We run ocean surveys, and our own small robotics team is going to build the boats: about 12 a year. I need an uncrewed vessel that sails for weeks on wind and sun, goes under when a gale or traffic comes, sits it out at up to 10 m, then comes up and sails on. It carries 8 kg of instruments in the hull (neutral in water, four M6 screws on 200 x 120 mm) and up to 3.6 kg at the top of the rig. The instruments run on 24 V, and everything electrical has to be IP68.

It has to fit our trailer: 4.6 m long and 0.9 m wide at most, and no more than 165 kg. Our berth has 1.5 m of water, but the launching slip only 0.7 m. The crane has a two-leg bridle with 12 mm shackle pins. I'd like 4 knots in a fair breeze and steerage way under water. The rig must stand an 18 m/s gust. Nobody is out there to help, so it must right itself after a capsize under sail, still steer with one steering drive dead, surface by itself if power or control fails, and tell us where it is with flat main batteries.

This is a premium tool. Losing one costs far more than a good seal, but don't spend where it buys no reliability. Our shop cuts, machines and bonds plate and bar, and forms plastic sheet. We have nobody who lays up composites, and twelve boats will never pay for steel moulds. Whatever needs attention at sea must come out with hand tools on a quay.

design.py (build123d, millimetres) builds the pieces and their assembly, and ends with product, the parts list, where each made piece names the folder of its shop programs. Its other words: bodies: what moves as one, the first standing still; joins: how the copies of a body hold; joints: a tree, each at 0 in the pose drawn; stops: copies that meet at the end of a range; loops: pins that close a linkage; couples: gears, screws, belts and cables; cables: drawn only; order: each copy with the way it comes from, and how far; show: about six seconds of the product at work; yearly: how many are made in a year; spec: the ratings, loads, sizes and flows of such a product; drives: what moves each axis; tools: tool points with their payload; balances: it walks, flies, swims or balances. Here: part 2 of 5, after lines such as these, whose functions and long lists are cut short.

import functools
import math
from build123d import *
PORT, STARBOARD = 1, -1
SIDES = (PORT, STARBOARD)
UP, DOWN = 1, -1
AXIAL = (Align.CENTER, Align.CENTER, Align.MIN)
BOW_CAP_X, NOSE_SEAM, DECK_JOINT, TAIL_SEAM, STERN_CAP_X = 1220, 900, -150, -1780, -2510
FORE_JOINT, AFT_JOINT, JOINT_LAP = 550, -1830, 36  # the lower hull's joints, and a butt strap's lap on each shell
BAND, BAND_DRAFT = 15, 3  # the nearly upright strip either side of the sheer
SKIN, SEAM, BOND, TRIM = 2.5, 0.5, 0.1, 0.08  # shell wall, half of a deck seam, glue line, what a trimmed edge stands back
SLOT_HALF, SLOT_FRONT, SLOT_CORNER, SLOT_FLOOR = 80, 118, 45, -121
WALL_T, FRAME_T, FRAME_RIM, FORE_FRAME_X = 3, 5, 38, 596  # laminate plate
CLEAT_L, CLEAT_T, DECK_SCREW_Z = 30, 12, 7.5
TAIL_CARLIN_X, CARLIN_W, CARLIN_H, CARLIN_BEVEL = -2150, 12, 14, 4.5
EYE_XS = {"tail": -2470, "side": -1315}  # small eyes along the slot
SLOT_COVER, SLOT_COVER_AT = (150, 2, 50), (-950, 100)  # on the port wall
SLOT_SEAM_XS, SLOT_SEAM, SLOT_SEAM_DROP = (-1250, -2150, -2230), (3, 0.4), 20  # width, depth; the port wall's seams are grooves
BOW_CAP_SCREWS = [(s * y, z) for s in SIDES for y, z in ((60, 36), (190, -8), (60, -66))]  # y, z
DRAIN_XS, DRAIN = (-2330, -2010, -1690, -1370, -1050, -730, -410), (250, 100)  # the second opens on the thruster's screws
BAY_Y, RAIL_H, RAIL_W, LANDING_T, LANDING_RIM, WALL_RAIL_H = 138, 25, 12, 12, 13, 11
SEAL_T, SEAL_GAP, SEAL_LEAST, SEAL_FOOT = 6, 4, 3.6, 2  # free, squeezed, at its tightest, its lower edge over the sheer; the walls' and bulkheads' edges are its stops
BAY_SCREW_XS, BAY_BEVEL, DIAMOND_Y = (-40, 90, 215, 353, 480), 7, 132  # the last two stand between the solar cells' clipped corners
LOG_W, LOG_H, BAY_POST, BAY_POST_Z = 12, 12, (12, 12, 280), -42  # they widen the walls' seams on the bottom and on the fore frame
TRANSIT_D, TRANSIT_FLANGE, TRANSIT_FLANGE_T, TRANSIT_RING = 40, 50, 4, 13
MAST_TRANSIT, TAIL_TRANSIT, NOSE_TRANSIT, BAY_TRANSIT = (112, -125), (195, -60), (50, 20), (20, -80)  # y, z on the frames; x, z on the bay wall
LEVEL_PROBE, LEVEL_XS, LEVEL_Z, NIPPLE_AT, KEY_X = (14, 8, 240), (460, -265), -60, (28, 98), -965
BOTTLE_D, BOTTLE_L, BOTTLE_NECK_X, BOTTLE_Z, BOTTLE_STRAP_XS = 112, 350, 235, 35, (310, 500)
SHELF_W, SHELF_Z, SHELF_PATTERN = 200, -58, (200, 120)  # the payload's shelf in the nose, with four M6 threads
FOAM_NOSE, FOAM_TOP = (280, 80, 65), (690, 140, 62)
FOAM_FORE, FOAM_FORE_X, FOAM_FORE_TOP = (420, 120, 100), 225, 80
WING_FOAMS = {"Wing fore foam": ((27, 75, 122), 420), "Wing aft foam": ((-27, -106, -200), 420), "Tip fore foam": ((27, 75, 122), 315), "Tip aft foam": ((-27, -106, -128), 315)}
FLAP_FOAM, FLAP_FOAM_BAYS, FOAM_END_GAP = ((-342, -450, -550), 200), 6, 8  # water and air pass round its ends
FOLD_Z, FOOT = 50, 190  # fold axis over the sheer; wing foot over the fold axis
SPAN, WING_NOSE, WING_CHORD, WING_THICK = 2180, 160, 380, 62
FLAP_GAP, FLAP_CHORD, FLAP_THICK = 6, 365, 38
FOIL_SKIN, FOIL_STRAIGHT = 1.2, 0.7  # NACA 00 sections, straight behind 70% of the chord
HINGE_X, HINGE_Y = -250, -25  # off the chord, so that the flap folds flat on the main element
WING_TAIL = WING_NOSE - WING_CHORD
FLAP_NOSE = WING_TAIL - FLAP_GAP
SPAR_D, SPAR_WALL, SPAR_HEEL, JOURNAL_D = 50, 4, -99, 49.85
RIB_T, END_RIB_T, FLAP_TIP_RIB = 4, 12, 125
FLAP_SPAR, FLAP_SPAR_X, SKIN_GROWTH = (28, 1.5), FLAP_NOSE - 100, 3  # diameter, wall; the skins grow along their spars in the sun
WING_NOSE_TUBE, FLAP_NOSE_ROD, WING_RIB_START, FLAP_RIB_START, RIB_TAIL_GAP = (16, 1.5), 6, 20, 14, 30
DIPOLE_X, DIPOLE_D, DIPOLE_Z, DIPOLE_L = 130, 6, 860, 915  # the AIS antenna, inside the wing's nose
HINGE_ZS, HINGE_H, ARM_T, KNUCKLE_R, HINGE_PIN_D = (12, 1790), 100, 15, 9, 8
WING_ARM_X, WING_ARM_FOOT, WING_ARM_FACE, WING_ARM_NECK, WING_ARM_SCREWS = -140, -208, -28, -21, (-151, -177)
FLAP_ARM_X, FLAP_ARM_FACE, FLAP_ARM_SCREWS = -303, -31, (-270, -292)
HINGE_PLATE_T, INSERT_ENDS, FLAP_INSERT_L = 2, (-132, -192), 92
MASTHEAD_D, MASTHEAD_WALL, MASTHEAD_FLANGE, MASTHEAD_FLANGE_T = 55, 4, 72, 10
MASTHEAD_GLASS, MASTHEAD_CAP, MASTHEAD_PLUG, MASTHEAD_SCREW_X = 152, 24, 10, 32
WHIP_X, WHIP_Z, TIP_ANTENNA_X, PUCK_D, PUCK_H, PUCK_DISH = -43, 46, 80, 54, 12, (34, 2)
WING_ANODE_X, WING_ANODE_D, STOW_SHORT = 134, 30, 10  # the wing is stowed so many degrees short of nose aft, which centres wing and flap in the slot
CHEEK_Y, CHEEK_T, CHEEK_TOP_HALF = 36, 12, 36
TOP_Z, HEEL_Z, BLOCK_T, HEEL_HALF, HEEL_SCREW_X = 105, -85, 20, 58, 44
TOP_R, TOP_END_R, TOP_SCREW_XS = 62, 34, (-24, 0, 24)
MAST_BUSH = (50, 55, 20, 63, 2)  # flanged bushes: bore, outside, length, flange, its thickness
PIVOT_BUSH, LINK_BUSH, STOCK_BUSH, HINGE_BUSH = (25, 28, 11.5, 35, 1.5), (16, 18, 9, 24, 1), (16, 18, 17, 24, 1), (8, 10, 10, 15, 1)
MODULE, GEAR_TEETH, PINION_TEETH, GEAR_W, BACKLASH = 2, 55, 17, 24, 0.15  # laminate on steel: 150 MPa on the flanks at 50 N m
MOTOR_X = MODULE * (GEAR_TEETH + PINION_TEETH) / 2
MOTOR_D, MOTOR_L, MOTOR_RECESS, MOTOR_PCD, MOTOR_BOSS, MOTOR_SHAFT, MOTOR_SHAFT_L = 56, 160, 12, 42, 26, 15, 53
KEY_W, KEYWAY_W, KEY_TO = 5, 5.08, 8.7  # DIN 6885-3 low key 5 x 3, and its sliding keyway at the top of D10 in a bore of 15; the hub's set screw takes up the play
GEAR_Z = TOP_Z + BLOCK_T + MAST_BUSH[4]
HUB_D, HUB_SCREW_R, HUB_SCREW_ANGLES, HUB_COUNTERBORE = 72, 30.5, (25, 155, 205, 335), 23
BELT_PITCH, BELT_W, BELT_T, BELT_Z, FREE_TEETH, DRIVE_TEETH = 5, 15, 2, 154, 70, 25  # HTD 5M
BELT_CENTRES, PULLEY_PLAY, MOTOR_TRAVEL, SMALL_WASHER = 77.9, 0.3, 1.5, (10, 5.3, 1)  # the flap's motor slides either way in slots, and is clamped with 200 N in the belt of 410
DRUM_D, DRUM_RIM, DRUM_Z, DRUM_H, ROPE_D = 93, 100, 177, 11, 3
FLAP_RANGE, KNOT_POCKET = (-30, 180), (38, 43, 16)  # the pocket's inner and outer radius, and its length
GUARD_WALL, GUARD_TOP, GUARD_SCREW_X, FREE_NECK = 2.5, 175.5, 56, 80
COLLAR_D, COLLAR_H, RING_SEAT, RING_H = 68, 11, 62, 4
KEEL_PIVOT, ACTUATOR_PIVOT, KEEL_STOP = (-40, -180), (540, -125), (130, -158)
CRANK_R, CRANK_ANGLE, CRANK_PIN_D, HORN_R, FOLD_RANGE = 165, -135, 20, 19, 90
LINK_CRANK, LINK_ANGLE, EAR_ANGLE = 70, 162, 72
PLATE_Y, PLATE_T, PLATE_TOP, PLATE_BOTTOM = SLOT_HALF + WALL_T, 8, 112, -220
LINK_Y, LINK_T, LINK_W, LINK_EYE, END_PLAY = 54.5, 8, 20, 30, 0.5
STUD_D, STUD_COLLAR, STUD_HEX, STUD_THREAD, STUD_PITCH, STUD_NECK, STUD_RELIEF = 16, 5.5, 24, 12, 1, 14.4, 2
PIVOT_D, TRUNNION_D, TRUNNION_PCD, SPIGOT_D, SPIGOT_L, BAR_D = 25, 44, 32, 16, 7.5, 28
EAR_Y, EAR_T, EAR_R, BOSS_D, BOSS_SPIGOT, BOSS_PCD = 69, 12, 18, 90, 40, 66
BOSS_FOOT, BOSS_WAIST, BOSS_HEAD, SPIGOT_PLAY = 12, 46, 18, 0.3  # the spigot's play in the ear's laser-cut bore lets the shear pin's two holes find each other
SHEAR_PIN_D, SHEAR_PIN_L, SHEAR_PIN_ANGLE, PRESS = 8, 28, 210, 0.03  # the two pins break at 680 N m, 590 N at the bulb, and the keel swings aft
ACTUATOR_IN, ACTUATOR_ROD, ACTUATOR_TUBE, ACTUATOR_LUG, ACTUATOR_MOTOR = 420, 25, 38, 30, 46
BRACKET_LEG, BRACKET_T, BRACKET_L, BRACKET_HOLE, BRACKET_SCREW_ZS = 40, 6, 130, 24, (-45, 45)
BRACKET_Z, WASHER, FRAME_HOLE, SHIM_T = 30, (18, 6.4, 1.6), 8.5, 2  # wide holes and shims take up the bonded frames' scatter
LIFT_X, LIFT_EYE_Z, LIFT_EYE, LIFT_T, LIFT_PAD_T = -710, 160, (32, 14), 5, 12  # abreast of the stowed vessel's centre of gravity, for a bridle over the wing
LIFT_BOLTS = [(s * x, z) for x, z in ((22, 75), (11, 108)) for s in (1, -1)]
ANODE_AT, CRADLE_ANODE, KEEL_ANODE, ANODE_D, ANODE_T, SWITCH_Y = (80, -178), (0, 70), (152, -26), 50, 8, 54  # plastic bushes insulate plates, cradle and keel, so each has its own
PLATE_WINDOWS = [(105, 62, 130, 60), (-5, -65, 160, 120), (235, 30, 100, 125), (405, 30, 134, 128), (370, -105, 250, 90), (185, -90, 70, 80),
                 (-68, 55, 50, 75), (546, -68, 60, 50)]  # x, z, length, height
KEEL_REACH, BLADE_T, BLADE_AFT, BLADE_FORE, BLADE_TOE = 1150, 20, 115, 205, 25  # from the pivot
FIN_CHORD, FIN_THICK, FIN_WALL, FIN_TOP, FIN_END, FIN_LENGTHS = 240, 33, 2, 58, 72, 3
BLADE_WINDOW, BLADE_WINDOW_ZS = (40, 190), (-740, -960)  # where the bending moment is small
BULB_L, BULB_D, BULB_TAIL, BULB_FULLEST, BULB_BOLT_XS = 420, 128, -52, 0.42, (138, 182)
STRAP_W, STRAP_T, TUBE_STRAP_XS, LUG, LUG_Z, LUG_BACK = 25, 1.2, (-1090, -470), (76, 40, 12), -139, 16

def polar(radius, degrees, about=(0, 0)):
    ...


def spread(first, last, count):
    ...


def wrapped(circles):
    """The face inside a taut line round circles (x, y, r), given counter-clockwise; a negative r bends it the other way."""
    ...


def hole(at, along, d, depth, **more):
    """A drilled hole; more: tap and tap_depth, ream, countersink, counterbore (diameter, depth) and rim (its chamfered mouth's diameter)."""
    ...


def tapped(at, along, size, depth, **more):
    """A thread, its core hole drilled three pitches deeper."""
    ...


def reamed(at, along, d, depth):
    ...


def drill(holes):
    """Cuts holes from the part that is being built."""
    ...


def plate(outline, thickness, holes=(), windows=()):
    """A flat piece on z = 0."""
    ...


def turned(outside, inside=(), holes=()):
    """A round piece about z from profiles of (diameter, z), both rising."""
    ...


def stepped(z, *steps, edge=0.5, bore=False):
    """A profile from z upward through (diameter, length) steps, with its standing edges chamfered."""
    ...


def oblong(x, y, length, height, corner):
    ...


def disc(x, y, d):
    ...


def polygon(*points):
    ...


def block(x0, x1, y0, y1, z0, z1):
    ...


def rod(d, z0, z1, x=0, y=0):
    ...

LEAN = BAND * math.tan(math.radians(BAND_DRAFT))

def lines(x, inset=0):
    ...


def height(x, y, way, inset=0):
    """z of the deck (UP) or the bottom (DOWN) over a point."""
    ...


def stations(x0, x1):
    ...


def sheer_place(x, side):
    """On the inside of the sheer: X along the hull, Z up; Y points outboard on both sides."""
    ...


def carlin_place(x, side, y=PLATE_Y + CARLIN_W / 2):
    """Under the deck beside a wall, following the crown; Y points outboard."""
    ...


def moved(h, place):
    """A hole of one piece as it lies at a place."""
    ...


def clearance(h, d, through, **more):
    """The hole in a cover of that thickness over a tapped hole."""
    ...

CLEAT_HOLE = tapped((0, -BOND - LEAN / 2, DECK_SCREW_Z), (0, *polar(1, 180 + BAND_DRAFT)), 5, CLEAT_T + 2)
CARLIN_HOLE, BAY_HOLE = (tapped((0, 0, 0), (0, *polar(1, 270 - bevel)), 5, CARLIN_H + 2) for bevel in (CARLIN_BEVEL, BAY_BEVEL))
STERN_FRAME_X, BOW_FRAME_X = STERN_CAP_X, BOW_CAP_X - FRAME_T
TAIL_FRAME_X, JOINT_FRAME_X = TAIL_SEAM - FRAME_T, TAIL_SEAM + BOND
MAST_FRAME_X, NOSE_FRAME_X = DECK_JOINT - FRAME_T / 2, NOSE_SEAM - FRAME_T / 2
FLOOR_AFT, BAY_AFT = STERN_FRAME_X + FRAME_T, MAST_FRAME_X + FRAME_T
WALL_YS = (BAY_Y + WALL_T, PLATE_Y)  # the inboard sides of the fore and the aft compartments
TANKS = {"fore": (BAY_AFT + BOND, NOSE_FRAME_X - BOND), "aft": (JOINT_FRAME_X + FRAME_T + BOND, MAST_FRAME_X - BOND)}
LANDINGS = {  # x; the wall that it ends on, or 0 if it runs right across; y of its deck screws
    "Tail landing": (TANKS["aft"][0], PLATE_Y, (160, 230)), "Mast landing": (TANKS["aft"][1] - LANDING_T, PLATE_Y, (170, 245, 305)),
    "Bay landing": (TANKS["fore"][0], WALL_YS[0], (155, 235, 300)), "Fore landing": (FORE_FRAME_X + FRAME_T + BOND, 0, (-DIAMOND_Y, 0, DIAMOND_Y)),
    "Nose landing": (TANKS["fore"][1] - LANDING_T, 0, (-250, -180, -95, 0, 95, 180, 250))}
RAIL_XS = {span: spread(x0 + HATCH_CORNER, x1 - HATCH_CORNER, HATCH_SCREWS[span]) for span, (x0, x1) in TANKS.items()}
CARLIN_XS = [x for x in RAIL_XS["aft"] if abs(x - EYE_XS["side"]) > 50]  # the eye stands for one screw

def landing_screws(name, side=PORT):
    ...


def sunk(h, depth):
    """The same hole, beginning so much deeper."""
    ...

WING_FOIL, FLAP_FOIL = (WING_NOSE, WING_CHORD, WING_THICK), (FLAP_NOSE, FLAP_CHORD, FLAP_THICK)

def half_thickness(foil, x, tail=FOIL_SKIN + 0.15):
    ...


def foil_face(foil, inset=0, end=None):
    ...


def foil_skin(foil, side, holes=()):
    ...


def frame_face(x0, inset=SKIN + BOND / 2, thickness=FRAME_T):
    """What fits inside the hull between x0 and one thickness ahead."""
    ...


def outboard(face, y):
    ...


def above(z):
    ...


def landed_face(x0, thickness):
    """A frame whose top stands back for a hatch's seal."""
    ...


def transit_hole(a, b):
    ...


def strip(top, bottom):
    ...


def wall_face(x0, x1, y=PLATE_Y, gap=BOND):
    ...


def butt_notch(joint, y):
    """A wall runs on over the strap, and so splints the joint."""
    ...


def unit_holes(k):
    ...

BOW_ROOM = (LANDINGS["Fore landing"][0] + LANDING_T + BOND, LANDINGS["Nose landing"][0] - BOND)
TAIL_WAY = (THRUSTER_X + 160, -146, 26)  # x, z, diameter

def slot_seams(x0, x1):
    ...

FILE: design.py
def seamed(wall, seams):
    with BuildPart() as grooved:
        add(wall)
        extrude([Pos(0, 0, WALL_T) * s for s in seams], SLOT_SEAM[1], dir=(0, 0, -1), mode=Mode.SUBTRACT)
    return grooved.part


def slot_wall_blank():
    return plate(wall_face(TAIL_SEAM, MAST_FRAME_X - BOND), WALL_T, windows=[*unit_holes(1), *(disc(LIFT_X + x, z, 5.5) for x, z in LIFT_BOLTS)])


def make_slot_wall():
    return seamed(slot_wall_blank(), slot_seams(TAIL_SEAM, MAST_FRAME_X))


def make_bay_wall():
    return plate(wall_face(BAY_AFT + BOND, FORE_FRAME_X - BOND, WALL_YS[0]), WALL_T, windows=[*unit_holes(0), transit_hole(*BAY_TRANSIT), butt_notch(FORE_JOINT, WALL_YS[0])])


def make_centre_wall():
    return plate(wall_face(*BOW_ROOM, WALL_T / 2, SEAL_GAP), WALL_T)


def tail_wall_blank():
    vent = disc(TAIL_FRAME_X - 15, height(TAIL_FRAME_X - 15, PLATE_Y, UP, SKIN), 12)
    return plate(wall_face(FLOOR_AFT, TAIL_SEAM), WALL_T, windows=[disc(*TAIL_WAY), vent, butt_notch(AFT_JOINT, PLATE_Y)])


def make_tail_wall():
    return seamed(tail_wall_blank(), slot_seams(FLOOR_AFT, TAIL_SEAM))


def wall_log(x0, x1, y, windows=()):
    """Of the shell's plastic, in the inboard corner between a wall and the bottom: the seam is 15 wide, and each lap 12."""
    edge = [(x, height(x, y - BOND, DOWN, SKIN + BOND / 2)) for x in stations(x0, x1)]
    return plate(strip([(x, z + LOG_H) for x, z in edge], edge), LOG_W, windows=windows)


def make_slot_log():
    return wall_log(TAIL_SEAM, MAST_FRAME_X - BOND, SLOT_HALF)


def make_bay_log():
    return wall_log(BAY_AFT + BOND, FORE_FRAME_X - BOND, BAY_Y, [butt_notch(FORE_JOINT, BAY_Y)])


def make_bay_post():
    return cuboid(BAY_POST)


def make_slot_cover():
    return cuboid(SLOT_COVER)


def make_slot_floor():
    drains = [oblong(x, 0, *DRAIN, 25) for x in DRAIN_XS]
    return plate(oblong((FLOOR_AFT + MAST_FRAME_X) / 2, 0, MAST_FRAME_X - FLOOR_AFT, 2 * (SLOT_HALF - BOND), 3), WALL_T, windows=drains)


SHELF_ENDS = (NOSE_FRAME_X + FRAME_T + BOND, BOW_FRAME_X - BOND)
SHELF_X = sum(SHELF_ENDS) / 2
SHELF_HOLES = [tapped((SHELF_X + i * SHELF_PATTERN[0] / 2, j * SHELF_PATTERN[1] / 2, FRAME_T), (0, 0, -1), 6, FRAME_T + 2) for i in (1, -1) for j in SIDES]


def make_payload_shelf(holes=SHELF_HOLES):
    passes = [oblong(SHELF_ENDS[1], s * BOW_CAP_SCREWS[0][0], 16, 16, 4) for s in SIDES]  # for the bow screws' heads
    return plate(oblong(SHELF_X, 0, SHELF_ENDS[1] - SHELF_ENDS[0], SHELF_W, 1), FRAME_T, holes, [oblong(SHELF_X, 0, 160, 110, 20), *passes])


def upright(y, t, side):
    """A plate along the hull, y from the centre plane."""
    return Plane.XZ.offset(-y - t if side == PORT else y).location


RAIL_SPANS = {span: (x0 + LANDING_T + BOND, x1 - LANDING_T - BOND) for span, (x0, x1) in TANKS.items()}
RAIL_PLACE, REBATE_DEPTH = Pos(0, 0, -RAIL_H / 2), RAIL_H / 2 - SEAL_FOOT


def rail_holes(span, side):
    return [moved(sunk(CLEAT_HOLE, SEAL_GAP - BOND), RAIL_PLACE.inverse() * sheer_place(x, side)) for x in RAIL_XS[span]]


def rail_strip(span, side, insets, z, beyond=0):
    """In plan, between two insets from the skin as it lies at that height."""
    x0, x1 = RAIL_SPANS[span]
    edge = [(x, lines(x, SKIN)[0] - LEAN * z / BAND) for x in stations(x0 - beyond, x1 + beyond)]
    return strip(*([(x, side * (y - w)) for x, y in edge] for w in insets))


def rail_blank(span, side):
    return plate(rail_strip(span, side, (BOND / 2, RAIL_W), RAIL_H / 2), RAIL_H)


def rail_rebate(span, side):
    return rail_strip(span, side, (-RAIL_W / 2, SEAL_GAP), DECK_SCREW_Z, beyond=RAIL_W)


def sheer_rail(span, side):
    """Bonded to the hull from landing to landing, and rebated for the hatch's seal."""
    with BuildPart() as rail:
        add(rail_blank(span, side))
        extrude(Pos(0, 0, RAIL_H) * rail_rebate(span, side), REBATE_DEPTH, dir=(0, 0, -1), mode=Mode.SUBTRACT)
        drill(rail_holes(span, side))
    return rail.part


def make_port_fore_rail():
    return sheer_rail("fore", PORT)


def make_starboard_fore_rail():
    return sheer_rail("fore", STARBOARD)


def make_port_aft_rail():
    return sheer_rail("aft", PORT)


def make_starboard_aft_rail():
    return sheer_rail("aft", STARBOARD)


def wall_rail(x0, x1, y, holes=()):
    """The seal's land along a wall's top edge; the deck's slope brings its outboard edge nearest."""
    edge = [(x, height(x, y + BOND + CARLIN_W, UP, SKIN + SEAL_LEAST)) for x in stations(x0, x1)]
    return plate(strip(edge, [(x, z - WALL_RAIL_H) for x, z in edge]), CARLIN_W, holes)


def carlin_holes(side):
    thread = sunk(CARLIN_HOLE, SEAL_GAP - 2 * BOND)
    return [moved(thread, upright(PLATE_Y + BOND, CARLIN_W, side).inverse() * carlin_place(x, side)) for x in (*CARLIN_XS, EYE_XS["side"])]


def carlin(side, drilled=True):
    return wall_rail(*RAIL_SPANS["aft"], PLATE_Y, carlin_holes(side) if drilled else ())


def make_port_carlin():
    return carlin(PORT)


def make_starboard_carlin():
    return carlin(STARBOARD)


def make_bay_rail():
    return wall_rail(RAIL_SPANS["fore"][0], FORE_FRAME_X - BOND, WALL_YS[0])


def landing_holes(name):
    flat = Plane.YZ.offset(LANDINGS[name][0]).location.inverse()
    return [moved(sunk(tapped(h["at"], h["along"], 5, LANDING_RIM), SKIN + SEAL_GAP), flat) for h in landing_screws(name)]


def landing(name, drilled=True):
    """A rim on a bulkhead: the seal's land on top, and a wide seam on the bottom and on the wall."""
    x, wall, _ = LANDINGS[name]
    rim, inside = landed_face(x, LANDING_T), frame_face(x, SKIN + LANDING_RIM, LANDING_T)
    if wall:
        rim, windows = outboard(rim, wall + BOND), [outboard(inside, wall + CARLIN_W)]
    else:
        windows = [outboard(inside, CARLIN_W / 2)]
    if name == "Mast landing":
        windows.append(oblong(*MAST_TRANSIT, 2 * (MAST_TRANSIT[0] - SLOT_HALF), TRANSIT_FLANGE + 4, 2))
    if name == "Fore landing":
        windows += [outboard(above(0), WALL_YS[0] + BOND + CARLIN_W), outboard(above(-400) - above(0), WALL_YS[0])]
    if not wall:
        windows += [w.mirror(Plane.YZ) for w in windows]
    return plate(rim, LANDING_T, landing_holes(name) if drilled else (), windows)


def make_tail_landing():
    return landing("Tail landing")


def make_mast_landing():
    return landing("Mast landing")


def make_bay_landing():
    return landing("Bay landing")


def make_fore_landing():
    return landing("Fore landing")


def make_nose_landing():
    return landing("Nose landing")


LIFT_PLATE_HOLES = [hole((*p, LIFT_T), (0, 0, -1), 5.5, LIFT_T + 1, countersink=11.2) for p in LIFT_BOLTS]
LIFT_PAD_HOLES = [tapped((*p, LIFT_PAD_T), (0, 0, -1), 5, LIFT_PAD_T + 2) for p in LIFT_BOLTS]


def make_lifting_plate(holes=LIFT_PLATE_HOLES):
    outline = wrapped([(0, LIFT_EYE_Z, LIFT_EYE[0] / 2), (*LIFT_BOLTS[1], 11), (*LIFT_BOLTS[0], 11)])
    return plate(outline, LIFT_T, holes, [disc(0, LIFT_EYE_Z, LIFT_EYE[1])])


def make_lifting_pad(holes=LIFT_PAD_HOLES):
    return plate(oblong(0, 88, 100, 62, 10), LIFT_PAD_T, holes)


CLEAT_SECTION = [(-CLEAT_T, -BAND), (-BOND - LEAN, -BAND), (-BOND, 0), (-BOND - LEAN, BAND), (-CLEAT_T, BAND)]
CARLIN_RISE, BAY_RISE = (CARLIN_W / 2 * math.tan(math.radians(bevel)) for bevel in (CARLIN_BEVEL, BAY_BEVEL))
CARLIN_SECTION = [(BOND - CARLIN_W / 2, -CARLIN_H), (CARLIN_W / 2, -CARLIN_H), (CARLIN_W / 2, -CARLIN_RISE), (BOND - CARLIN_W / 2, CARLIN_RISE)]
BAY_SECTION = [(-CARLIN_W / 2, -CARLIN_H), (CARLIN_W / 2 - BOND, -CARLIN_H), (CARLIN_W / 2 - BOND, -BAY_RISE), (-CARLIN_W / 2, BAY_RISE)]


def cleat(section, screw):
    with BuildPart() as bar:
        with BuildSketch(Plane.YZ):
            Polygon(*section, align=None)
        extrude(amount=CLEAT_L / 2, both=True)
        drill([screw])
    return bar.part


def make_sheer_cleat():
    return cleat(CLEAT_SECTION, CLEAT_HOLE)


def make_carlin_cleat():
    return cleat(CARLIN_SECTION, CARLIN_HOLE)


def make_bay_cleat():
    """Inboard of a bay wall; the fold module's brackets pass between the cleats and the bulkheads."""
    return cleat(BAY_SECTION, BAY_HOLE)


def cuboid(sizes):
    with BuildPart() as box:
        Box(*sizes)
    return box.part


def make_top_foam():
    return cuboid(FOAM_TOP)


def make_fore_foam():
    return cuboid(FOAM_FORE)


def make_nose_foam():
    return cuboid(FOAM_NOSE)


# ======== Fold module: plates lie with X forward and Y up

CRANK = polar(CRANK_R, CRANK_ANGLE)  # from the fold axis
CRADLE_STUD = polar(LINK_CRANK, LINK_ANGLE)
CRANK_PIN, LINK_TOP = ((x, FOLD_Z + z) for x, z in (CRANK, CRADLE_STUD))
LINK_FOOT = polar(LINK_CRANK, EAR_ANGLE, KEEL_PIVOT)
LINK_L, ACTUATOR_OUT = math.dist(LINK_TOP, LINK_FOOT), math.dist(CRANK_PIN, ACTUATOR_PIVOT)
SWITCHES = [polar(CRANK_R, CRANK_ANGLE + turn, (0, FOLD_Z)) for turn in (0, FOLD_RANGE)]
TRUNNION_BOLTS = [polar(TRUNNION_PCD / 2, 45 + 90 * k) for k in range(4)]
BRACKET_SCREWS = [(x, BRACKET_Z + z) for x in (BAY_AFT + BRACKET_HOLE, FORE_FRAME_X - SHIM_T - BRACKET_HOLE) for z in BRACKET_SCREW_ZS]
SLIP = 0.04  # comes off a shaft that runs or slips in a reamed hole


def through(point, thickness):
    return (*point, thickness), (0, 0, -1)


def bored(point, d, thickness):
    return hole(*through(point, thickness), d, thickness + 1, bore=True, countersink=d + 1)


TIE_BARS = (ACTUATOR_PIVOT, KEEL_STOP)
SIDE_PLATE_HOLES = [bored((0, FOLD_Z), PIVOT_BUSH[1], PLATE_T), reamed(*through(KEEL_PIVOT, PLATE_T), SPIGOT_D, PLATE_T),
                    *(tapped(*through(p, PLATE_T), 6, PLATE_T + 2) for p in (*BRACKET_SCREWS, ANODE_AT, NIPPLE_AT)),
                    *(hole(*through(p, PLATE_T), 12.5, PLATE_T + 1) for p in TIE_BARS),
                    *(tapped(*through(p, PLATE_T), 12, PLATE_T + 2, pitch=1) for p in SWITCHES)]


def make_side_plate(holes=SIDE_PLATE_HOLES):
    r, aft, front = 10, BAY_AFT + 2, FORE_FRAME_X - SHIM_T - 2
    outline = wrapped([(front - r, PLATE_TOP - r, r), (aft + r, PLATE_TOP - r, r), (aft + r, -95, r), (*KEEL_PIVOT, KEEL_PIVOT[1] - PLATE_BOTTOM),
                       (KEEL_STOP[0], PLATE_BOTTOM + 50, 40), (front - 30, -140, 30)])
    strap_slots = [oblong(x, BOTTLE_Z + s * (BOTTLE_D / 2 + 4), STRAP_W + 6, 8, 2) for x in BOTTLE_STRAP_XS for s in (UP, DOWN)]
    windows = [*(oblong(*w, 20) for w in PLATE_WINDOWS), *strap_slots]
    return plate(outline, PLATE_T, holes, windows)


BRACKET_HOLES = [tapped(at, along, 6, BRACKET_T + 2) for z in BRACKET_SCREW_ZS for at, along in [((0, BRACKET_HOLE, z), (1, 0, 0))]]
BRACKET_HOLES += [hole((BRACKET_HOLE, 0, z), (0, 1, 0), 6.6, BRACKET_T + 1) for z in BRACKET_SCREW_ZS]


def make_frame_bracket():
    with BuildPart() as bracket:
        with BuildSketch():
            Rectangle(BRACKET_LEG, BRACKET_T, align=Align.MIN)
            Rectangle(BRACKET_T, BRACKET_LEG, align=Align.MIN)
        extrude(amount=BRACKET_L / 2, both=True)
        drill(BRACKET_HOLES)
    return bracket.part


def make_bracket_shim():
    """Between a fore bracket and its frame; its thickness is chosen at fitting."""
    return plate(oblong(BRACKET_LEG / 2, 0, BRACKET_LEG, BRACKET_L, 2), SHIM_T, windows=[disc(BRACKET_HOLE, z, FRAME_HOLE) for z in BRACKET_SCREW_ZS])


CHEEK_OUT = CHEEK_Y + CHEEK_T
SHOULDER_Y = PLATE_Y - PIVOT_BUSH[4] - END_PLAY
TRUNNION = stepped(CHEEK_OUT - SPIGOT_L, (SPIGOT_D - SLIP, SPIGOT_L), (TRUNNION_D, SHOULDER_Y - CHEEK_OUT), (PIVOT_D - SLIP, PIVOT_BUSH[2] + 1))
TRUNNION_HOLES = [tapped((*p, CHEEK_OUT), (0, 0, 1), 6, 15) for p in TRUNNION_BOLTS]


def make_trunnion():
    """Screwed to a cheek, it turns in the side plate, which so takes the wing's heeling moment in its own plane."""
    return turned(TRUNNION, holes=TRUNNION_HOLES)


KEEL_SHAFT = stepped(-PLATE_Y - SPIGOT_L, (SPIGOT_D - SLIP, SPIGOT_L), (PIVOT_D - SLIP, 2 * PLATE_Y), (SPIGOT_D - SLIP, SPIGOT_L))
KEEL_SHAFT_HOLES = [tapped((0, 0, s * (PLATE_Y + SPIGOT_L)), (0, 0, -s), 8, 16) for s in SIDES]
TIE_BAR = stepped(-PLATE_Y, (BAR_D, 2 * PLATE_Y))
TIE_BAR_HOLES = [tapped((0, 0, s * PLATE_Y), (0, 0, -s), 12, 20) for s in SIDES]


def make_keel_shaft():
    return turned(KEEL_SHAFT, holes=KEEL_SHAFT_HOLES)


def make_tie_bar():
    """Without spigots, so that it lifts out from between the plates with the actuator on it."""
    return turned(TIE_BAR, holes=TIE_BAR_HOLES)


CLIP_GROOVE, CLIP_D, CLIP_T = 12, 23, 1.3  # DIN 6799
SWITCH_GAP = 2
CRANK_PIN_PROFILE = stepped(SWITCH_GAP - SWITCH_Y, (CRANK_PIN_D - SLIP, 2 * (SWITCH_Y - SWITCH_GAP)))  # the end switches sense its end


def make_crank_pin():
    return turned(CRANK_PIN_PROFILE)


ROD_SPACER = (30, CRANK_PIN_D + 0.2, CHEEK_Y - ACTUATOR_LUG / 2 - END_PLAY)  # outside, bore, length
LUG_SPACER = (36, 28.5, PLATE_Y - ACTUATOR_LUG / 2 - END_PLAY)


def tube(outside, bore, length):
    return turned([(outside, 0), (outside, length)], [(bore, 0), (bore, length)])


def make_rod_spacer():
    return tube(*ROD_SPACER)


def make_lug_spacer():
    return tube(*LUG_SPACER)


STUD_CLIP_Z = STUD_COLLAR + LINK_BUSH[2] + END_PLAY
STUD_WASHER = (28, STUD_D + 0.5, STUD_RELIEF)  # covers the thread's relief, so that the plate holds the whole thread
STUD_CORNERS = round(STUD_HEX / math.cos(math.pi / 6), 1)
STUD = stepped(-STUD_THREAD, (STUD_D, STUD_THREAD), (STUD_NECK, STUD_RELIEF), (STUD_CORNERS + 0.4, STUD_COLLAR - STUD_RELIEF - END_PLAY),
               (LINK_BUSH[0] - SLIP, LINK_BUSH[2] + 2 * END_PLAY), (CLIP_GROOVE, CLIP_T + 0.05), (LINK_BUSH[0] - SLIP, 2.4), edge=0.3)


def make_link_stud():
    with BuildPart() as stud:
        add(turned(STUD))
        with BuildSketch():
            RegularPolygon(STUD_HEX / 2, 6, major_radius=False)
        extrude(amount=30, both=True, mode=Mode.INTERSECT)
    return stud.part


LINK_HOLES = [reamed(*through((x, 0), LINK_T), LINK_BUSH[1], LINK_T) for x in (0, LINK_L)]


def make_fold_link(holes=LINK_HOLES):
    with BuildSketch() as link:
        Rectangle(LINK_L, LINK_W, align=(Align.MIN, Align.CENTER))
        with Locations((0, 0), (LINK_L, 0)):
            Circle(LINK_EYE / 2)
        fillet([v for v in link.vertices() if abs(abs(v.Y) - LINK_W / 2) < 0.01], LINK_W)
    return plate(link.sketch, LINK_T, holes)


HEEL_SCREWS = [(s * HEEL_SCREW_X, HEEL_Z + BLOCK_T / 2) for s in (1, -1)]
CHEEK_HOLES = [reamed(*through((0, 0), CHEEK_T), SPIGOT_D, CHEEK_T), reamed(*through(CRANK, CHEEK_T), CRANK_PIN_D, CHEEK_T),
               tapped(*through(CRADLE_STUD, CHEEK_T), STUD_D, CHEEK_T + 4, pitch=STUD_PITCH), tapped(*through(CRADLE_ANODE, CHEEK_T), 6, CHEEK_T + 2),
               *(hole(*through(p, CHEEK_T), d, CHEEK_T + 1) for points, d in ((HEEL_SCREWS, 9), (TRUNNION_BOLTS, 6.6)) for p in points)]
CRANK_LOCK = tapped((CRANK[0] - HORN_R, CRANK[1], CHEEK_T / 2), (1, 0, 0), 5, 11)
CHEEK_EDGE_HOLES = [CRANK_LOCK, *(tapped((x, TOP_Z, CHEEK_T / 2), (0, -1, 0), 6, 14) for x in TOP_SCREW_XS)]


def make_cradle_cheek(holes=CHEEK_HOLES + CHEEK_EDGE_HOLES):
    r = 3
    outline = wrapped([(CHEEK_TOP_HALF - r, TOP_Z - r, r), (r - CHEEK_TOP_HALF, TOP_Z - r, r), (*CRADLE_STUD, EAR_R), (*CRANK, HORN_R), (*HEEL_SCREWS[0], 14)])
    return plate(outline, CHEEK_T, holes, [disc(-58, -46, 36), disc(2, -56, 48)])

def drum_outline(grow=0):
    return wrapped([(BELT_CENTRES, 0, TOP_END_R + grow), (0, 0, TOP_R + grow), (-BELT_CENTRES, 0, TOP_END_R + grow), (0, 0, TOP_R + grow)])


MOTOR_BOLTS = [polar(MOTOR_PCD / 2, 45 + 90 * k) for k in range(4)]
MOTOR_SCREW_HOLES = [hole(*through((MOTOR_X + x, y), BLOCK_T), 5.5, BLOCK_T - MOTOR_RECESS + 1, countersink=11.2) for x, y in MOTOR_BOLTS]
TOP_SCREW_HOLES = [hole(*through((x, s * (CHEEK_Y + CHEEK_T / 2)), BLOCK_T), 6.6, BLOCK_T + 1, counterbore=(11, 6.5)) for s in SIDES for x in TOP_SCREW_XS]
TOP_HOLES = [bored((0, 0), MAST_BUSH[1], BLOCK_T), *MOTOR_SCREW_HOLES, *TOP_SCREW_HOLES]
MOTOR_SEAT = hole((MOTOR_X, 0, 0), (0, 0, 1), MOTOR_BOSS + 0.1, BLOCK_T + 1, counterbore=(MOTOR_D + 0.4, MOTOR_RECESS))
FLANK_SIN = (TOP_R - TOP_END_R) / BELT_CENTRES
FLANK_COS = math.sqrt(1 - FLANK_SIN ** 2)
GUARD_SCREW_Y = (TOP_R - FLANK_SIN * GUARD_SCREW_X) / FLANK_COS
GUARD_THREADS = [tapped((i * GUARD_SCREW_X, j * GUARD_SCREW_Y, BLOCK_T / 2), (-i * FLANK_SIN, -j * FLANK_COS, 0), 4, 9) for i in (1, -1) for j in SIDES]


def motor_slot(d, x=0, y=0):
    """Along the belt, at the flap's motor."""
    return wrapped([(x - BELT_CENTRES + s * MOTOR_TRAVEL, y, d / 2) for s in (1, -1)])


BOSS_SLOT, RECESS_SLOT, TENSION_SLOTS = motor_slot(MOTOR_BOSS + 0.1), motor_slot(MOTOR_D + 0.4), [motor_slot(5.5, *p) for p in MOTOR_BOLTS]


def make_cradle_top():
    with BuildPart() as top:
        add(plate(drum_outline(), BLOCK_T, [*TOP_HOLES, MOTOR_SEAT, *GUARD_THREADS], [BOSS_SLOT, *TENSION_SLOTS]))
        extrude(RECESS_SLOT, MOTOR_RECESS, dir=(0, 0, 1), mode=Mode.SUBTRACT)
    return top.part


READER_SCREWS = [(46, s * 8) for s in SIDES]
HEEL_HOLES = [hole((0, 0, 0), (0, 0, 1), MAST_BUSH[1], BLOCK_T + 1, bore=True, countersink=MAST_BUSH[1] + 1), *(tapped((*p, 0), (0, 0, 1), 3, 8) for p in READER_SCREWS)]
HEEL_THREADS = [tapped((x, s * CHEEK_Y, BLOCK_T / 2), (0, -s, 0), 8, 15) for s in SIDES for x, _ in HEEL_SCREWS]


def make_cradle_heel(holes=HEEL_HOLES + HEEL_THREADS):
    return plate(oblong(0, 0, 2 * HEEL_HALF, 2 * CHEEK_Y, 3), BLOCK_T, holes)


# ======== Keel: from its pivot

BOSS_BOLTS = (30, 150, 270)
BOSS_NECK = BLADE_T / 2 + BOSS_FOOT
BOSS = stepped(BLADE_T / 2, (BOSS_D, BOSS_FOOT), (BOSS_WAIST, EAR_Y - BOSS_HEAD - BOSS_NECK), (BOSS_D, BOSS_HEAD), (BOSS_SPIGOT - SPIGOT_PLAY, EAR_T))
BOSS_BORE = stepped(BLADE_T / 2, (PIVOT_BUSH[1], EAR_Y + EAR_T - BLADE_T / 2), bore=True)
BOSS_SCREWS, SHEAR_PIN_AT = [polar(BOSS_PCD / 2, a) for a in BOSS_BOLTS], polar(BOSS_PCD / 2, SHEAR_PIN_ANGLE)
BOSS_HOLES = [*(hole((*p, BLADE_T / 2), (0, 0, 1), 8.5, BOSS_FOOT + 1) for p in BOSS_SCREWS), *(hole(*through(p, EAR_Y), 14, BOSS_HEAD + 1) for p in BOSS_SCREWS),
              reamed(*through(SHEAR_PIN_AT, EAR_Y), SHEAR_PIN_D, BOSS_HEAD)]
EAR_HOLES = [reamed(*through(SHEAR_PIN_AT, EAR_T), SHEAR_PIN_D, EAR_T), tapped(*through((LINK_CRANK, 0), EAR_T), STUD_D, EAR_T + 4, pitch=STUD_PITCH)]
SHEAR_PIN = stepped(-SHEAR_PIN_L, (SHEAR_PIN_D + PRESS, SHEAR_PIN_L))
BLADE_HOLES = [*(tapped(*through(polar(BOSS_PCD / 2, EAR_ANGLE + s * a), BLADE_T), 8, BLADE_T + 3) for s in SIDES for a in BOSS_BOLTS),
               *(hole(*through((x, -KEEL_REACH), BLADE_T), 12.5, BLADE_T + 1) for x in BULB_BOLT_XS), tapped(*through(KEEL_ANODE, BLADE_T), 6, BLADE_T + 2)]


def make_keel_boss():
    return turned(BOSS, BOSS_BORE, BOSS_HOLES)


def make_shear_pin():
    return turned(SHEAR_PIN)


def make_keel_ear(holes=EAR_HOLES):
    """Only its shear pin drives the boss; once that has gone, the keel hangs free and still rights the vessel."""
    return plate(wrapped([(0, 0, BOSS_D / 2), (LINK_CRANK, 0, EAR_R)]), EAR_T, holes, [disc(0, 0, BOSS_SPIGOT)])


def make_keel_blade(holes=BLADE_HOLES):
    top, toe, r = KEEL_STOP[1] - BAR_D / 2 - KEEL_PIVOT[1], -KEEL_REACH - BLADE_TOE, 8
    outline = wrapped([(0, 0, BOSS_D / 2), (BLADE_AFT - 15, 1 - FIN_TOP, -15), (BLADE_AFT + r, toe + r, r), (BLADE_FORE - r, toe + r, r),
                       (BLADE_FORE - 15, top - 15, 15), (95, top + 60, -60)])
    windows = [oblong((BLADE_AFT + BLADE_FORE) / 2, z, *BLADE_WINDOW, 18) for z in BLADE_WINDOW_ZS]
    return plate(outline, BLADE_T, holes, [disc(0, 0, PIVOT_D + 1), *windows])


FIN_FOIL = (FIN_CHORD, FIN_CHORD, FIN_THICK)
FIN_BOTTOM = FIN_END - KEEL_REACH
FIN_STEP = (-FIN_TOP - FIN_BOTTOM) / FIN_LENGTHS


def blade_way():
    return polygon(*[(x, y * (BLADE_T / 2 + 2 * BOND)) for x, y in ((BLADE_AFT - 0.3, -1), (BLADE_FORE + 0.3, -1), (BLADE_FORE + 0.3, 1), (BLADE_AFT - 0.3, 1))])


def make_keel_fairing():
    """One of the like lengths that are threaded on the blade."""
    with BuildSketch() as voids:
        add(foil_face(FIN_FOIL, FIN_WALL, end=25))
        with Locations(((BLADE_AFT + BLADE_FORE) / 2, 0)):
            Rectangle(BLADE_FORE - BLADE_AFT + 2 * FIN_WALL + 0.6, 50, mode=Mode.SUBTRACT)
    return plate(foil_face(FIN_FOIL), FIN_STEP - BOND, windows=[*voids.sketch.faces(), blade_way()])


def bulb_body(grow=0):
    """About X: an elliptical nose and a parabolic tail."""
    nose, r = BULB_FULLEST * BULB_L, BULB_D / 2 + grow
    fullest, tail = BULB_TAIL + BULB_L - nose, BULB_L - nose + grow
    points = [(fullest - tail * k, 6 + grow + (r - 6 - grow) * (1 - k ** 2.4)) for k in spread(1, 0, 7)[:-1]]
    points += [(fullest + (nose + grow) * s, r * c) for c, s in (polar(1, a) for a in spread(0, 90, 7))]
    with BuildPart() as body:
        with BuildSketch():
            with BuildLine():
                Spline(*points[:-1], (points[-1][0], 0), tangents=(Vector(points[1]) - Vector(points[0]), (0, -1)))
                Polyline((points[-1][0], 0), (points[0][0], 0), points[0])
            make_face()
        revolve(axis=Axis.X)
    return body.part


BULB_GAP, BULB_HEAD_Y, POCKET_PLAY, POCKET_CORNER = 1, 46, 0.3, 6.5
BULB_THREADS = [tapped((x, BLADE_T / 2, 0), (0, 1, 0), 12, 27) for x in BULB_BOLT_XS]
BULB_RIMS = (27, 23)  # at the bulb's fullest: each chamfer reaches under the lowest place of its mouth in the cast skin
BULB_BORES = [hole((x, -BULB_D / 2, 0), (0, 1, 0), 13, BULB_D / 2 - 6, counterbore=(20, BULB_D / 2 - BULB_HEAD_Y), rim=rim) for x, rim in zip(BULB_BOLT_XS, BULB_RIMS)]
BULB_POCKET = (BLADE_AFT - POCKET_PLAY, BLADE_FORE + POCKET_PLAY, -BLADE_TOE - POCKET_PLAY, BULB_D)  # x from, to; z from, to


def bulb_casting(side):
    with BuildPart() as half:
        add(bulb_body())
        split(bisect_by=Plane((0, side * BULB_GAP, 0), z_dir=(0, side, 0)))
    return half.part


def bulb_half(side, holes):
    x0, x1, z0, z1 = BULB_POCKET
    with BuildPart() as half:
        add(bulb_casting(side))
        with BuildSketch(Plane.XZ):
            add(oblong((x0 + x1) / 2, (z0 + z1) / 2, x1 - x0, z1 - z0, POCKET_CORNER))
        extrude(amount=BLADE_T / 2, both=True, mode=Mode.SUBTRACT)
        drill(holes)
    return half.part


def make_port_bulb():
    return bulb_half(PORT, BULB_THREADS)


def make_starboard_bulb():
    return bulb_half(STARBOARD, BULB_BORES)


def make_keel_cuff():
    """Fills the corner between the fairing's end and the bulb."""
    with BuildPart() as cuff:
        with BuildSketch(Plane.XY.offset(8)):
            add(foil_face(FIN_FOIL))
            add(blade_way(), mode=Mode.SUBTRACT)
        extrude(amount=FIN_END - 8 - BOND, dir=(0, 0, 1))
        add(bulb_body(0.4), mode=Mode.SUBTRACT)
    return cuff.part


# ======== Wing drive

def gear_face(teeth):
    """Involute teeth of 20 degrees, one of them on +X."""
    pitch_r = MODULE * teeth / 2
    base, root, tip = pitch_r * math.cos(math.radians(20)), pitch_r - 1.25 * MODULE, pitch_r + MODULE

    def half_angle(r):
        pressure = math.acos(min(1, base / r))
        return math.degrees(math.pi / 2 / teeth - BACKLASH / 2 / pitch_r + math.tan(math.radians(20)) - math.radians(20) - math.tan(pressure) + pressure)

    edges, step = [], 360 / teeth
    for k in range(teeth):
        rising, falling = ([polar(r, k * step + s * half_angle(r)) for r in spread(root, tip, 6)] for s in (-1, 1))
        edges += [Edge.make_spline(rising), Edge.make_three_point_arc(rising[-1], polar(tip, k * step), falling[-1]), Edge.make_spline(falling[::-1]),
                  Edge.make_three_point_arc(falling[0], polar(root, (k + 0.5) * step), polar(root, (k + 1) * step - half_angle(root)))]
    return Face(Wire(edges))


def geared(blank, teeth):
    with BuildPart() as gear:
        add(blank)
        with BuildSketch():
            Circle(MODULE * teeth)
            add(gear_face(teeth), mode=Mode.SUBTRACT)
        extrude(amount=GEAR_W, dir=(0, 0, 1), mode=Mode.SUBTRACT)
    return gear.part


HUB_H = FOOT - GEAR_Z
GEAR_BLANK = [(MODULE * (GEAR_TEETH + 2), 0), (MODULE * (GEAR_TEETH + 2), GEAR_W), *stepped(GEAR_W, (HUB_D, HUB_H - GEAR_W))[1:]]
GEAR_BLANK.insert(2, (HUB_D, GEAR_W))
GEAR_BORE = stepped(0, (SPAR_D, HUB_H), bore=True)
GEAR_HOLES = [hole((*polar(HUB_SCREW_R, a), 0), (0, 0, 1), 5, HUB_H + 1, counterbore=(8, HUB_COUNTERBORE)) for a in HUB_SCREW_ANGLES]
PINION_HUB, PINION_H, PINION_SCREW_Z = 25, GEAR_W + 12, GEAR_W + 6
PINION_BLANK = [(MODULE * (PINION_TEETH + 2), 0), (MODULE * (PINION_TEETH + 2), GEAR_W), (PINION_HUB, GEAR_W), (PINION_HUB, PINION_H - 0.5), (PINION_HUB - 1, PINION_H)]
PINION_BORE = stepped(0, (MOTOR_SHAFT, PINION_H), bore=True)
PINION_SCREW = tapped((0, PINION_HUB / 2, PINION_SCREW_Z), (0, -1, 0), 5, 9)


def make_wing_gear():
    """Fabric laminate, which runs on the steel pinion with water for its lubricant, and makes no cell with it."""
    return geared(turned(GEAR_BLANK, GEAR_BORE, GEAR_HOLES), GEAR_TEETH)


def keyway(z0, z1):
    return block(0, KEY_TO, -KEYWAY_W / 2, KEYWAY_W / 2, z0, z1)


def make_wing_pinion():
    with BuildPart() as pinion:
        add(geared(turned(PINION_BLANK, PINION_BORE, [PINION_SCREW]), PINION_TEETH))
        add(keyway(0, PINION_H), mode=Mode.SUBTRACT)
    return pinion.part


def pulley_d(teeth):
    return teeth * BELT_PITCH / math.pi - 1.14  # outside diameter of an HTD 5M pulley


def belt_grooves(teeth, z0, z1):
    return [rod(3.4, z0, z1, *polar(pulley_d(teeth) / 2 - 0.5, 360 * k / teeth)) for k in range(teeth)]


def drum(z):
    """A cable drum's profile: a groove for two turns between rims."""
    return [(DRUM_RIM, z), (DRUM_RIM, z + 2), (DRUM_D, z + 2), (DRUM_D, z + DRUM_H - 2), (DRUM_RIM, z + DRUM_H - 2), (DRUM_RIM, z + DRUM_H)]


# The cord's ends are knotted into both drums, where the drums face each other in the middle of the flap's range
ANCHOR_ANGLE = math.degrees(math.atan2(HINGE_Y, HINGE_X)) - sum(FLAP_RANGE) / 2


def make_free_pulley():
    """Turns on the wing gear's hub: belt teeth below, cable drum above. z from the fold axis."""
    d, low, high, foot, top = pulley_d(FREE_TEETH), BELT_Z - 0.5, BELT_Z + BELT_W + 0.5, GEAR_Z + GEAR_W + END_PLAY, FOOT - END_PLAY
    outside = [(d + 5, foot), (d + 5, low), (d, low), (d, high), (d + 5, high), (d + 5, high + 1.5), (FREE_NECK, high + 1.5), (FREE_NECK, DRUM_Z),
               *drum(DRUM_Z), (FREE_NECK, DRUM_Z + DRUM_H), (FREE_NECK, top)]
    with BuildPart() as pulley:
        add(turned(outside, stepped(foot, (HUB_D + PULLEY_PLAY, top - foot), bore=True)))
        add(belt_grooves(FREE_TEETH, low, high), mode=Mode.SUBTRACT)
        inner, outer, length = KNOT_POCKET
        with Locations(Rot(0, 0, ANCHOR_ANGLE)):
            add(block(inner, outer, -length / 2, length / 2, DRUM_Z + 1.5, FOOT), mode=Mode.SUBTRACT)
            add([lying(ROPE_D + 0.5, inner + 1, DRUM_D / 2 + 1, 4 * s, DRUM_Z + (DRUM_H + s * ROPE_D) / 2) for s in SIDES], mode=Mode.SUBTRACT)
    return pulley.part


FLAP_PULLEY_SCREWS = [(FLAP_NOSE - 24, 0), (FLAP_NOSE - 50, 0)]
FLAP_PULLEY, FLAP_PULLEY_BORE = drum(0), stepped(0, (16, DRUM_H), bore=True)
FLAP_PULLEY_HOLES = [hole((x - HINGE_X, y - HINGE_Y, 0), (0, 0, 1), 5.5, DRUM_H + 1, countersink=11.2) for x, y in FLAP_PULLEY_SCREWS]


FLAP_ANCHOR = hole((*polar(DRUM_D / 2, ANCHOR_ANGLE + 180), DRUM_H / 2), (*polar(1, ANCHOR_ANGLE), 0), 6.5, DRUM_D / 2 - 6)  # the knot lies in the bore


def make_flap_pulley():
    return turned(FLAP_PULLEY, FLAP_PULLEY_BORE, [*FLAP_PULLEY_HOLES, FLAP_ANCHOR])


COLLAR = stepped(0, (RING_SEAT - 0.1, RING_H), (COLLAR_D, COLLAR_H - RING_H), edge=0.3)
COLLAR_BORE = stepped(0, (SPAR_D, COLLAR_H), bore=True)
COLLAR_SCREW_Z = (RING_H + COLLAR_H) / 2
COLLAR_HOLES = [tapped((*polar(COLLAR_D / 2, a), COLLAR_SCREW_Z), (*polar(-1, a), 0), 4, 11) for a in (-65, -25)]


def make_mast_collar():
    return turned(COLLAR, COLLAR_BORE, COLLAR_HOLES)


GUARD_PLAY = 0.2
GUARD_HOLES = [clearance(h, 4.5, GUARD_PLAY + GUARD_WALL) for h in GUARD_THREADS]


def make_drive_guard():
    """One of two halves, from the cradle top's underside."""
    top = GUARD_TOP - TOP_Z
    with BuildPart() as guard:
        extrude(drum_outline(GUARD_PLAY + GUARD_WALL), top, dir=(0, 0, 1))
        fillet(guard.edges().group_by(Axis.Z)[-1], 4)
        extrude(drum_outline(GUARD_PLAY), top - GUARD_WALL, dir=(0, 0, 1), mode=Mode.SUBTRACT)
        Cylinder(FREE_NECK / 2 + 1.5, top, align=AXIAL, mode=Mode.SUBTRACT)
        split(bisect_by=Plane.YZ.offset(SEAM / 2))
        drill(GUARD_HOLES[:2])
    return guard.part


# ======== Wing and flap

RIB_INSET = FOIL_SKIN + BOND
SPAR_BOTTOM = SPAR_HEEL - FOOT
SENSOR_LEAD = (-118, HINGE_ZS[0] + HINGE_H + 18)  # x, z of the flap sensor's way into the wing
SPAR_HOLES = [hole((s * SPAR_D / 2, 0, z), (-s, 0, 0), 8, SPAR_WALL + 2) for s, z in ((-1, SENSOR_LEAD[1] + 40), (1, SPAN - 70), (-1, SPAN - 55), (1, DIPOLE_Z - 45))]
SPAR_TOP = SPAN - SKIN_GROWTH
WING_ARM_ZS = [z + lift for z in HINGE_ZS for lift in (0, HINGE_H - ARM_T)]
ARM_STEP = ARM_T + HINGE_BUSH[4] + END_PLAY
FLAP_ARM_ZS = [z + lift for z in HINGE_ZS for lift in (ARM_STEP, HINGE_H - ARM_T - ARM_STEP)]


def skin_holes(foil, xs, zs):
    return [hole((x, -half_thickness(foil, x), z + ARM_T / 2), (0, 1, 0), 6, 3) for x in xs for z in zs]


WING_SKIN_HOLES = skin_holes(WING_FOIL, WING_ARM_SCREWS, WING_ARM_ZS) + skin_holes(WING_FOIL, SENSOR_LEAD[:1], [SENSOR_LEAD[1] - ARM_T / 2])
FLAP_SKIN_HOLES = skin_holes(FLAP_FOIL, FLAP_ARM_SCREWS, FLAP_ARM_ZS)


def make_spar():
    """Ground below the wing, where it runs in the bushes. Only the root rib is bonded to it; the others slide."""
    return turned([(JOURNAL_D, SPAR_BOTTOM), (JOURNAL_D, 0), (SPAR_D, 0), (SPAR_D, SPAR_TOP)], [(SPAR_D - 2 * SPAR_WALL, z) for z in (SPAR_BOTTOM, SPAR_TOP)], SPAR_HOLES)


NOSE_L, FLAP_SPAR_L = SPAN - 2 * END_RIB_T - 2, SPAN - 2 * END_RIB_T - SKIN_GROWTH


def make_flap_spar():
    """Bonded at the lower hinge; the ribs slide on it"""
    return tube(FLAP_SPAR[0], FLAP_SPAR[0] - 2 * FLAP_SPAR[1], FLAP_SPAR_L)


def make_wing_nose_tube():
    """Backs the skins' seam, in a fillet of adhesive"""
    return tube(WING_NOSE_TUBE[0], WING_NOSE_TUBE[0] - 2 * WING_NOSE_TUBE[1], NOSE_L)


def make_flap_nose_rod():
    return turned([(FLAP_NOSE_ROD, 0), (FLAP_NOSE_ROD, NOSE_L)])


def make_port_wing_skin():
    return foil_skin(WING_FOIL, PORT)


def make_starboard_wing_skin():
    return foil_skin(WING_FOIL, STARBOARD, WING_SKIN_HOLES)


def make_port_flap_skin():
    return foil_skin(FLAP_FOIL, PORT)


def make_starboard_flap_skin():
    return foil_skin(FLAP_FOIL, STARBOARD, FLAP_SKIN_HOLES)


def wing_rib(thickness, windows, holes=()):
    """The windows let the wing flood and drain; stowed, its air leaves along the gap at the tail."""
    return plate(foil_face(WING_FOIL, RIB_INSET, WING_TAIL + RIB_TAIL_GAP), thickness, holes, [disc(0, 0, SPAR_D + 2 * BOND), *windows])


ROOT_RIB_HOLES = [tapped((*polar(HUB_SCREW_R, a), 0), (0, 0, 1), 4, END_RIB_T + 2) for a in HUB_SCREW_ANGLES] + [tapped((WING_ANODE_X, 0, 0), (0, 0, 1), 6, END_RIB_T + 2)]
TIP_RIB_HOLES = [tapped(*through((s * MASTHEAD_SCREW_X, 0), END_RIB_T), 4, END_RIB_T + 2) for s in (1, -1)]
AFT_WINDOW, NOSE_WINDOW = (-88, 0, 72, 20, 9), (85, 0, 70, 32, 15)


def ahead_of(x):
    return polygon((x, -50), (x + 50, -50), (x + 50, 50), (x, 50))


def make_wing_rib():
    return wing_rib(RIB_T, [oblong(*NOSE_WINDOW), oblong(*AFT_WINDOW), disc(DIPOLE_X, 0, DIPOLE_D + 2 * BOND), ahead_of(WING_NOSE - WING_RIB_START)])


def make_root_rib(holes=ROOT_RIB_HOLES):
    return wing_rib(END_RIB_T, [oblong(*NOSE_WINDOW), oblong(*AFT_WINDOW)], holes)


def make_tip_rib(holes=TIP_RIB_HOLES):
    return wing_rib(END_RIB_T, [disc(TIP_ANTENNA_X, 0, 12), oblong(*AFT_WINDOW)], holes)


FLAP_RIB_END = FLAP_NOSE - FLAP_CHORD + RIB_TAIL_GAP
FLAP_ROOT_HOLES = [tapped((*p, 0), (0, 0, 1), 5, END_RIB_T + 2) for p in FLAP_PULLEY_SCREWS]
FLAP_RELIEF_X, FLAP_RELIEF_DEPTH = FLAP_NOSE - 220, FOOT - DRUM_Z - DRUM_H  # behind this the root rib is flush with the skins' foot, and folds over the free pulley's drum
FLAP_WINDOWS = [(FLAP_NOSE - 165, 0, 70, 16, 7), (FLAP_NOSE - 245, 0, 60, 8, 3), (FLAP_NOSE - 52, 0, 44, 14, 6)]
FLAP_INSERT_HOLES = [tapped((x, RIB_INSET - half_thickness(FLAP_FOIL, x), ARM_T / 2), (0, 1, 0), 5, 18) for x in FLAP_ARM_SCREWS]


def flap_rib(end, thickness, windows=(), holes=()):
    """It stands back from the nose, which lies on top when stowed: the air leaves there, to root and tip."""
    return plate(foil_face(FLAP_FOIL, RIB_INSET, end), thickness, holes, [ahead_of(FLAP_NOSE - FLAP_RIB_START), *windows])


def flap_spar_way():
    return disc(FLAP_SPAR_X, 0, FLAP_SPAR[0] + 2 * BOND)


def make_flap_rib():
    return flap_rib(FLAP_RIB_END, RIB_T, [flap_spar_way(), *(oblong(*w) for w in FLAP_WINDOWS)])


def flap_root_blank():
    return flap_rib(FLAP_RIB_END, END_RIB_T, [oblong(*FLAP_WINDOWS[0]), disc(FLAP_SPAR_X, 0, 16)])


def flap_root_relief():
    tail, half = FLAP_RIB_END - 10, FLAP_THICK / 2
    return polygon((tail, -half), (FLAP_RELIEF_X, -half), (FLAP_RELIEF_X, half), (tail, half))


def make_flap_root_rib():
    with BuildPart() as rib:
        add(flap_root_blank())
        extrude(flap_root_relief(), FLAP_RELIEF_DEPTH, dir=(0, 0, 1), mode=Mode.SUBTRACT)
        drill(FLAP_ROOT_HOLES)
    return rib.part


def make_flap_tip_rib():
    """The rest of the tip is open."""
    return flap_rib(FLAP_NOSE - FLAP_TIP_RIB, END_RIB_T)


def make_flap_insert(holes=FLAP_INSERT_HOLES):
    return flap_rib(FLAP_NOSE - FLAP_INSERT_L, ARM_T, [flap_spar_way()], holes)


def foam_section(foil, xs):
    """A bevelled strip inside a foil's skins."""
    flank = [(x, round(half_thickness(foil, x) - FOIL_SKIN, 1)) for x in sorted(xs)]
    return [(x, -y) for x, y in flank] + flank[::-1]


def foam_strip(foil, xs, length):
    return plate(polygon(*foam_section(foil, xs)), length)


def make_wing_fore_foam():
    return foam_strip(WING_FOIL, *WING_FOAMS["Wing fore foam"])


def make_wing_aft_foam():
    return foam_strip(WING_FOIL, *WING_FOAMS["Wing aft foam"])


def make_tip_fore_foam():
    return foam_strip(WING_FOIL, *WING_FOAMS["Tip fore foam"])


def make_tip_aft_foam():
    return foam_strip(WING_FOIL, *WING_FOAMS["Tip aft foam"])


def make_flap_foam():
    return foam_strip(FLAP_FOIL, *FLAP_FOAM)


WEDGE = math.degrees(math.atan(half_thickness(WING_FOIL, WING_TAIL + 1) - half_thickness(WING_FOIL, WING_TAIL)))  # slope of the straight flank


def off_flank(x, out):
    return half_thickness(WING_FOIL, x) + out / math.cos(math.radians(WEDGE))


INSERT_SECTION = [(x, s * off_flank(x, -RIB_INSET)) for x, s in zip(INSERT_ENDS + INSERT_ENDS[::-1], (1, 1, -1, -1))]
INSERT_HOLES = [tapped((x, -off_flank(x, -RIB_INSET), ARM_T / 2), (0, 1, 0), 5, 25) for x in WING_ARM_SCREWS]


def make_wing_insert(holes=INSERT_HOLES):
    return plate(polygon(*INSERT_SECTION), ARM_T, holes)


def make_hinge_plate():
    """X runs along the flank from the trailing edge, Y up the span."""
    along = [(x - WING_TAIL) / math.cos(math.radians(WEDGE)) for x in (*WING_ARM_SCREWS, WING_ARM_X + 4)]
    holes = [disc(x, z, 6.5) for x in along[:2] for z in (ARM_T / 2, HINGE_H - ARM_T / 2)]
    return plate(oblong(along[2] / 2 + 1, HINGE_H / 2, along[2] - 2, HINGE_H, 3), HINGE_PLATE_T, windows=holes)


HINGE = (HINGE_X, HINGE_Y)
WING_ARM_SCREW_HOLES = [hole((x, WING_ARM_FACE, ARM_T / 2), (0, 1, 0), 5.5, 22, countersink=11.2) for x in WING_ARM_SCREWS]
WING_ARM_HOLES = [reamed(*through(HINGE, ARM_T), HINGE_BUSH[1], ARM_T), *WING_ARM_SCREW_HOLES]
FLAP_ARM_SCREW_HOLES = [hole((x, FLAP_ARM_FACE, ARM_T / 2), (0, 1, 0), 5.5, 18, countersink=11.2) for x in FLAP_ARM_SCREWS]
FLAP_ARM_LOCK = tapped((HINGE_X, HINGE_Y - KNUCKLE_R, ARM_T / 2), (0, 1, 0), 4, 6)
FLAP_ARM_HOLES = [FLAP_ARM_LOCK, reamed(*through(HINGE, ARM_T), HINGE_PIN_D, ARM_T), *FLAP_ARM_SCREW_HOLES]


def make_wing_arm(holes=WING_ARM_HOLES):
    with BuildSketch() as arm:
        add(polygon((HINGE_X, WING_ARM_FACE), (WING_ARM_X, WING_ARM_FACE), *((x, -off_flank(x, HINGE_PLATE_T)) for x in (WING_ARM_X, WING_ARM_FOOT)),
                    (WING_ARM_FOOT - 2, WING_ARM_NECK), (HINGE_X, WING_ARM_NECK)))
        add(disc(*HINGE, 2 * KNUCKLE_R))
    return plate(arm.sketch, ARM_T, holes)


def make_flap_arm(holes=FLAP_ARM_HOLES):
    with BuildSketch() as arm:
        add(polygon((FLAP_ARM_X, FLAP_ARM_FACE), (HINGE_X, FLAP_ARM_FACE), (HINGE_X + 7, HINGE_Y), (HINGE_X + 7, 0), (FLAP_ARM_X, 0)))
        add(disc(*HINGE, 2 * KNUCKLE_R))
        add(foil_face(FLAP_FOIL), mode=Mode.SUBTRACT)
    return plate(arm.sketch, ARM_T, holes)


GLASS_BORE = MASTHEAD_D - 2 * MASTHEAD_WALL
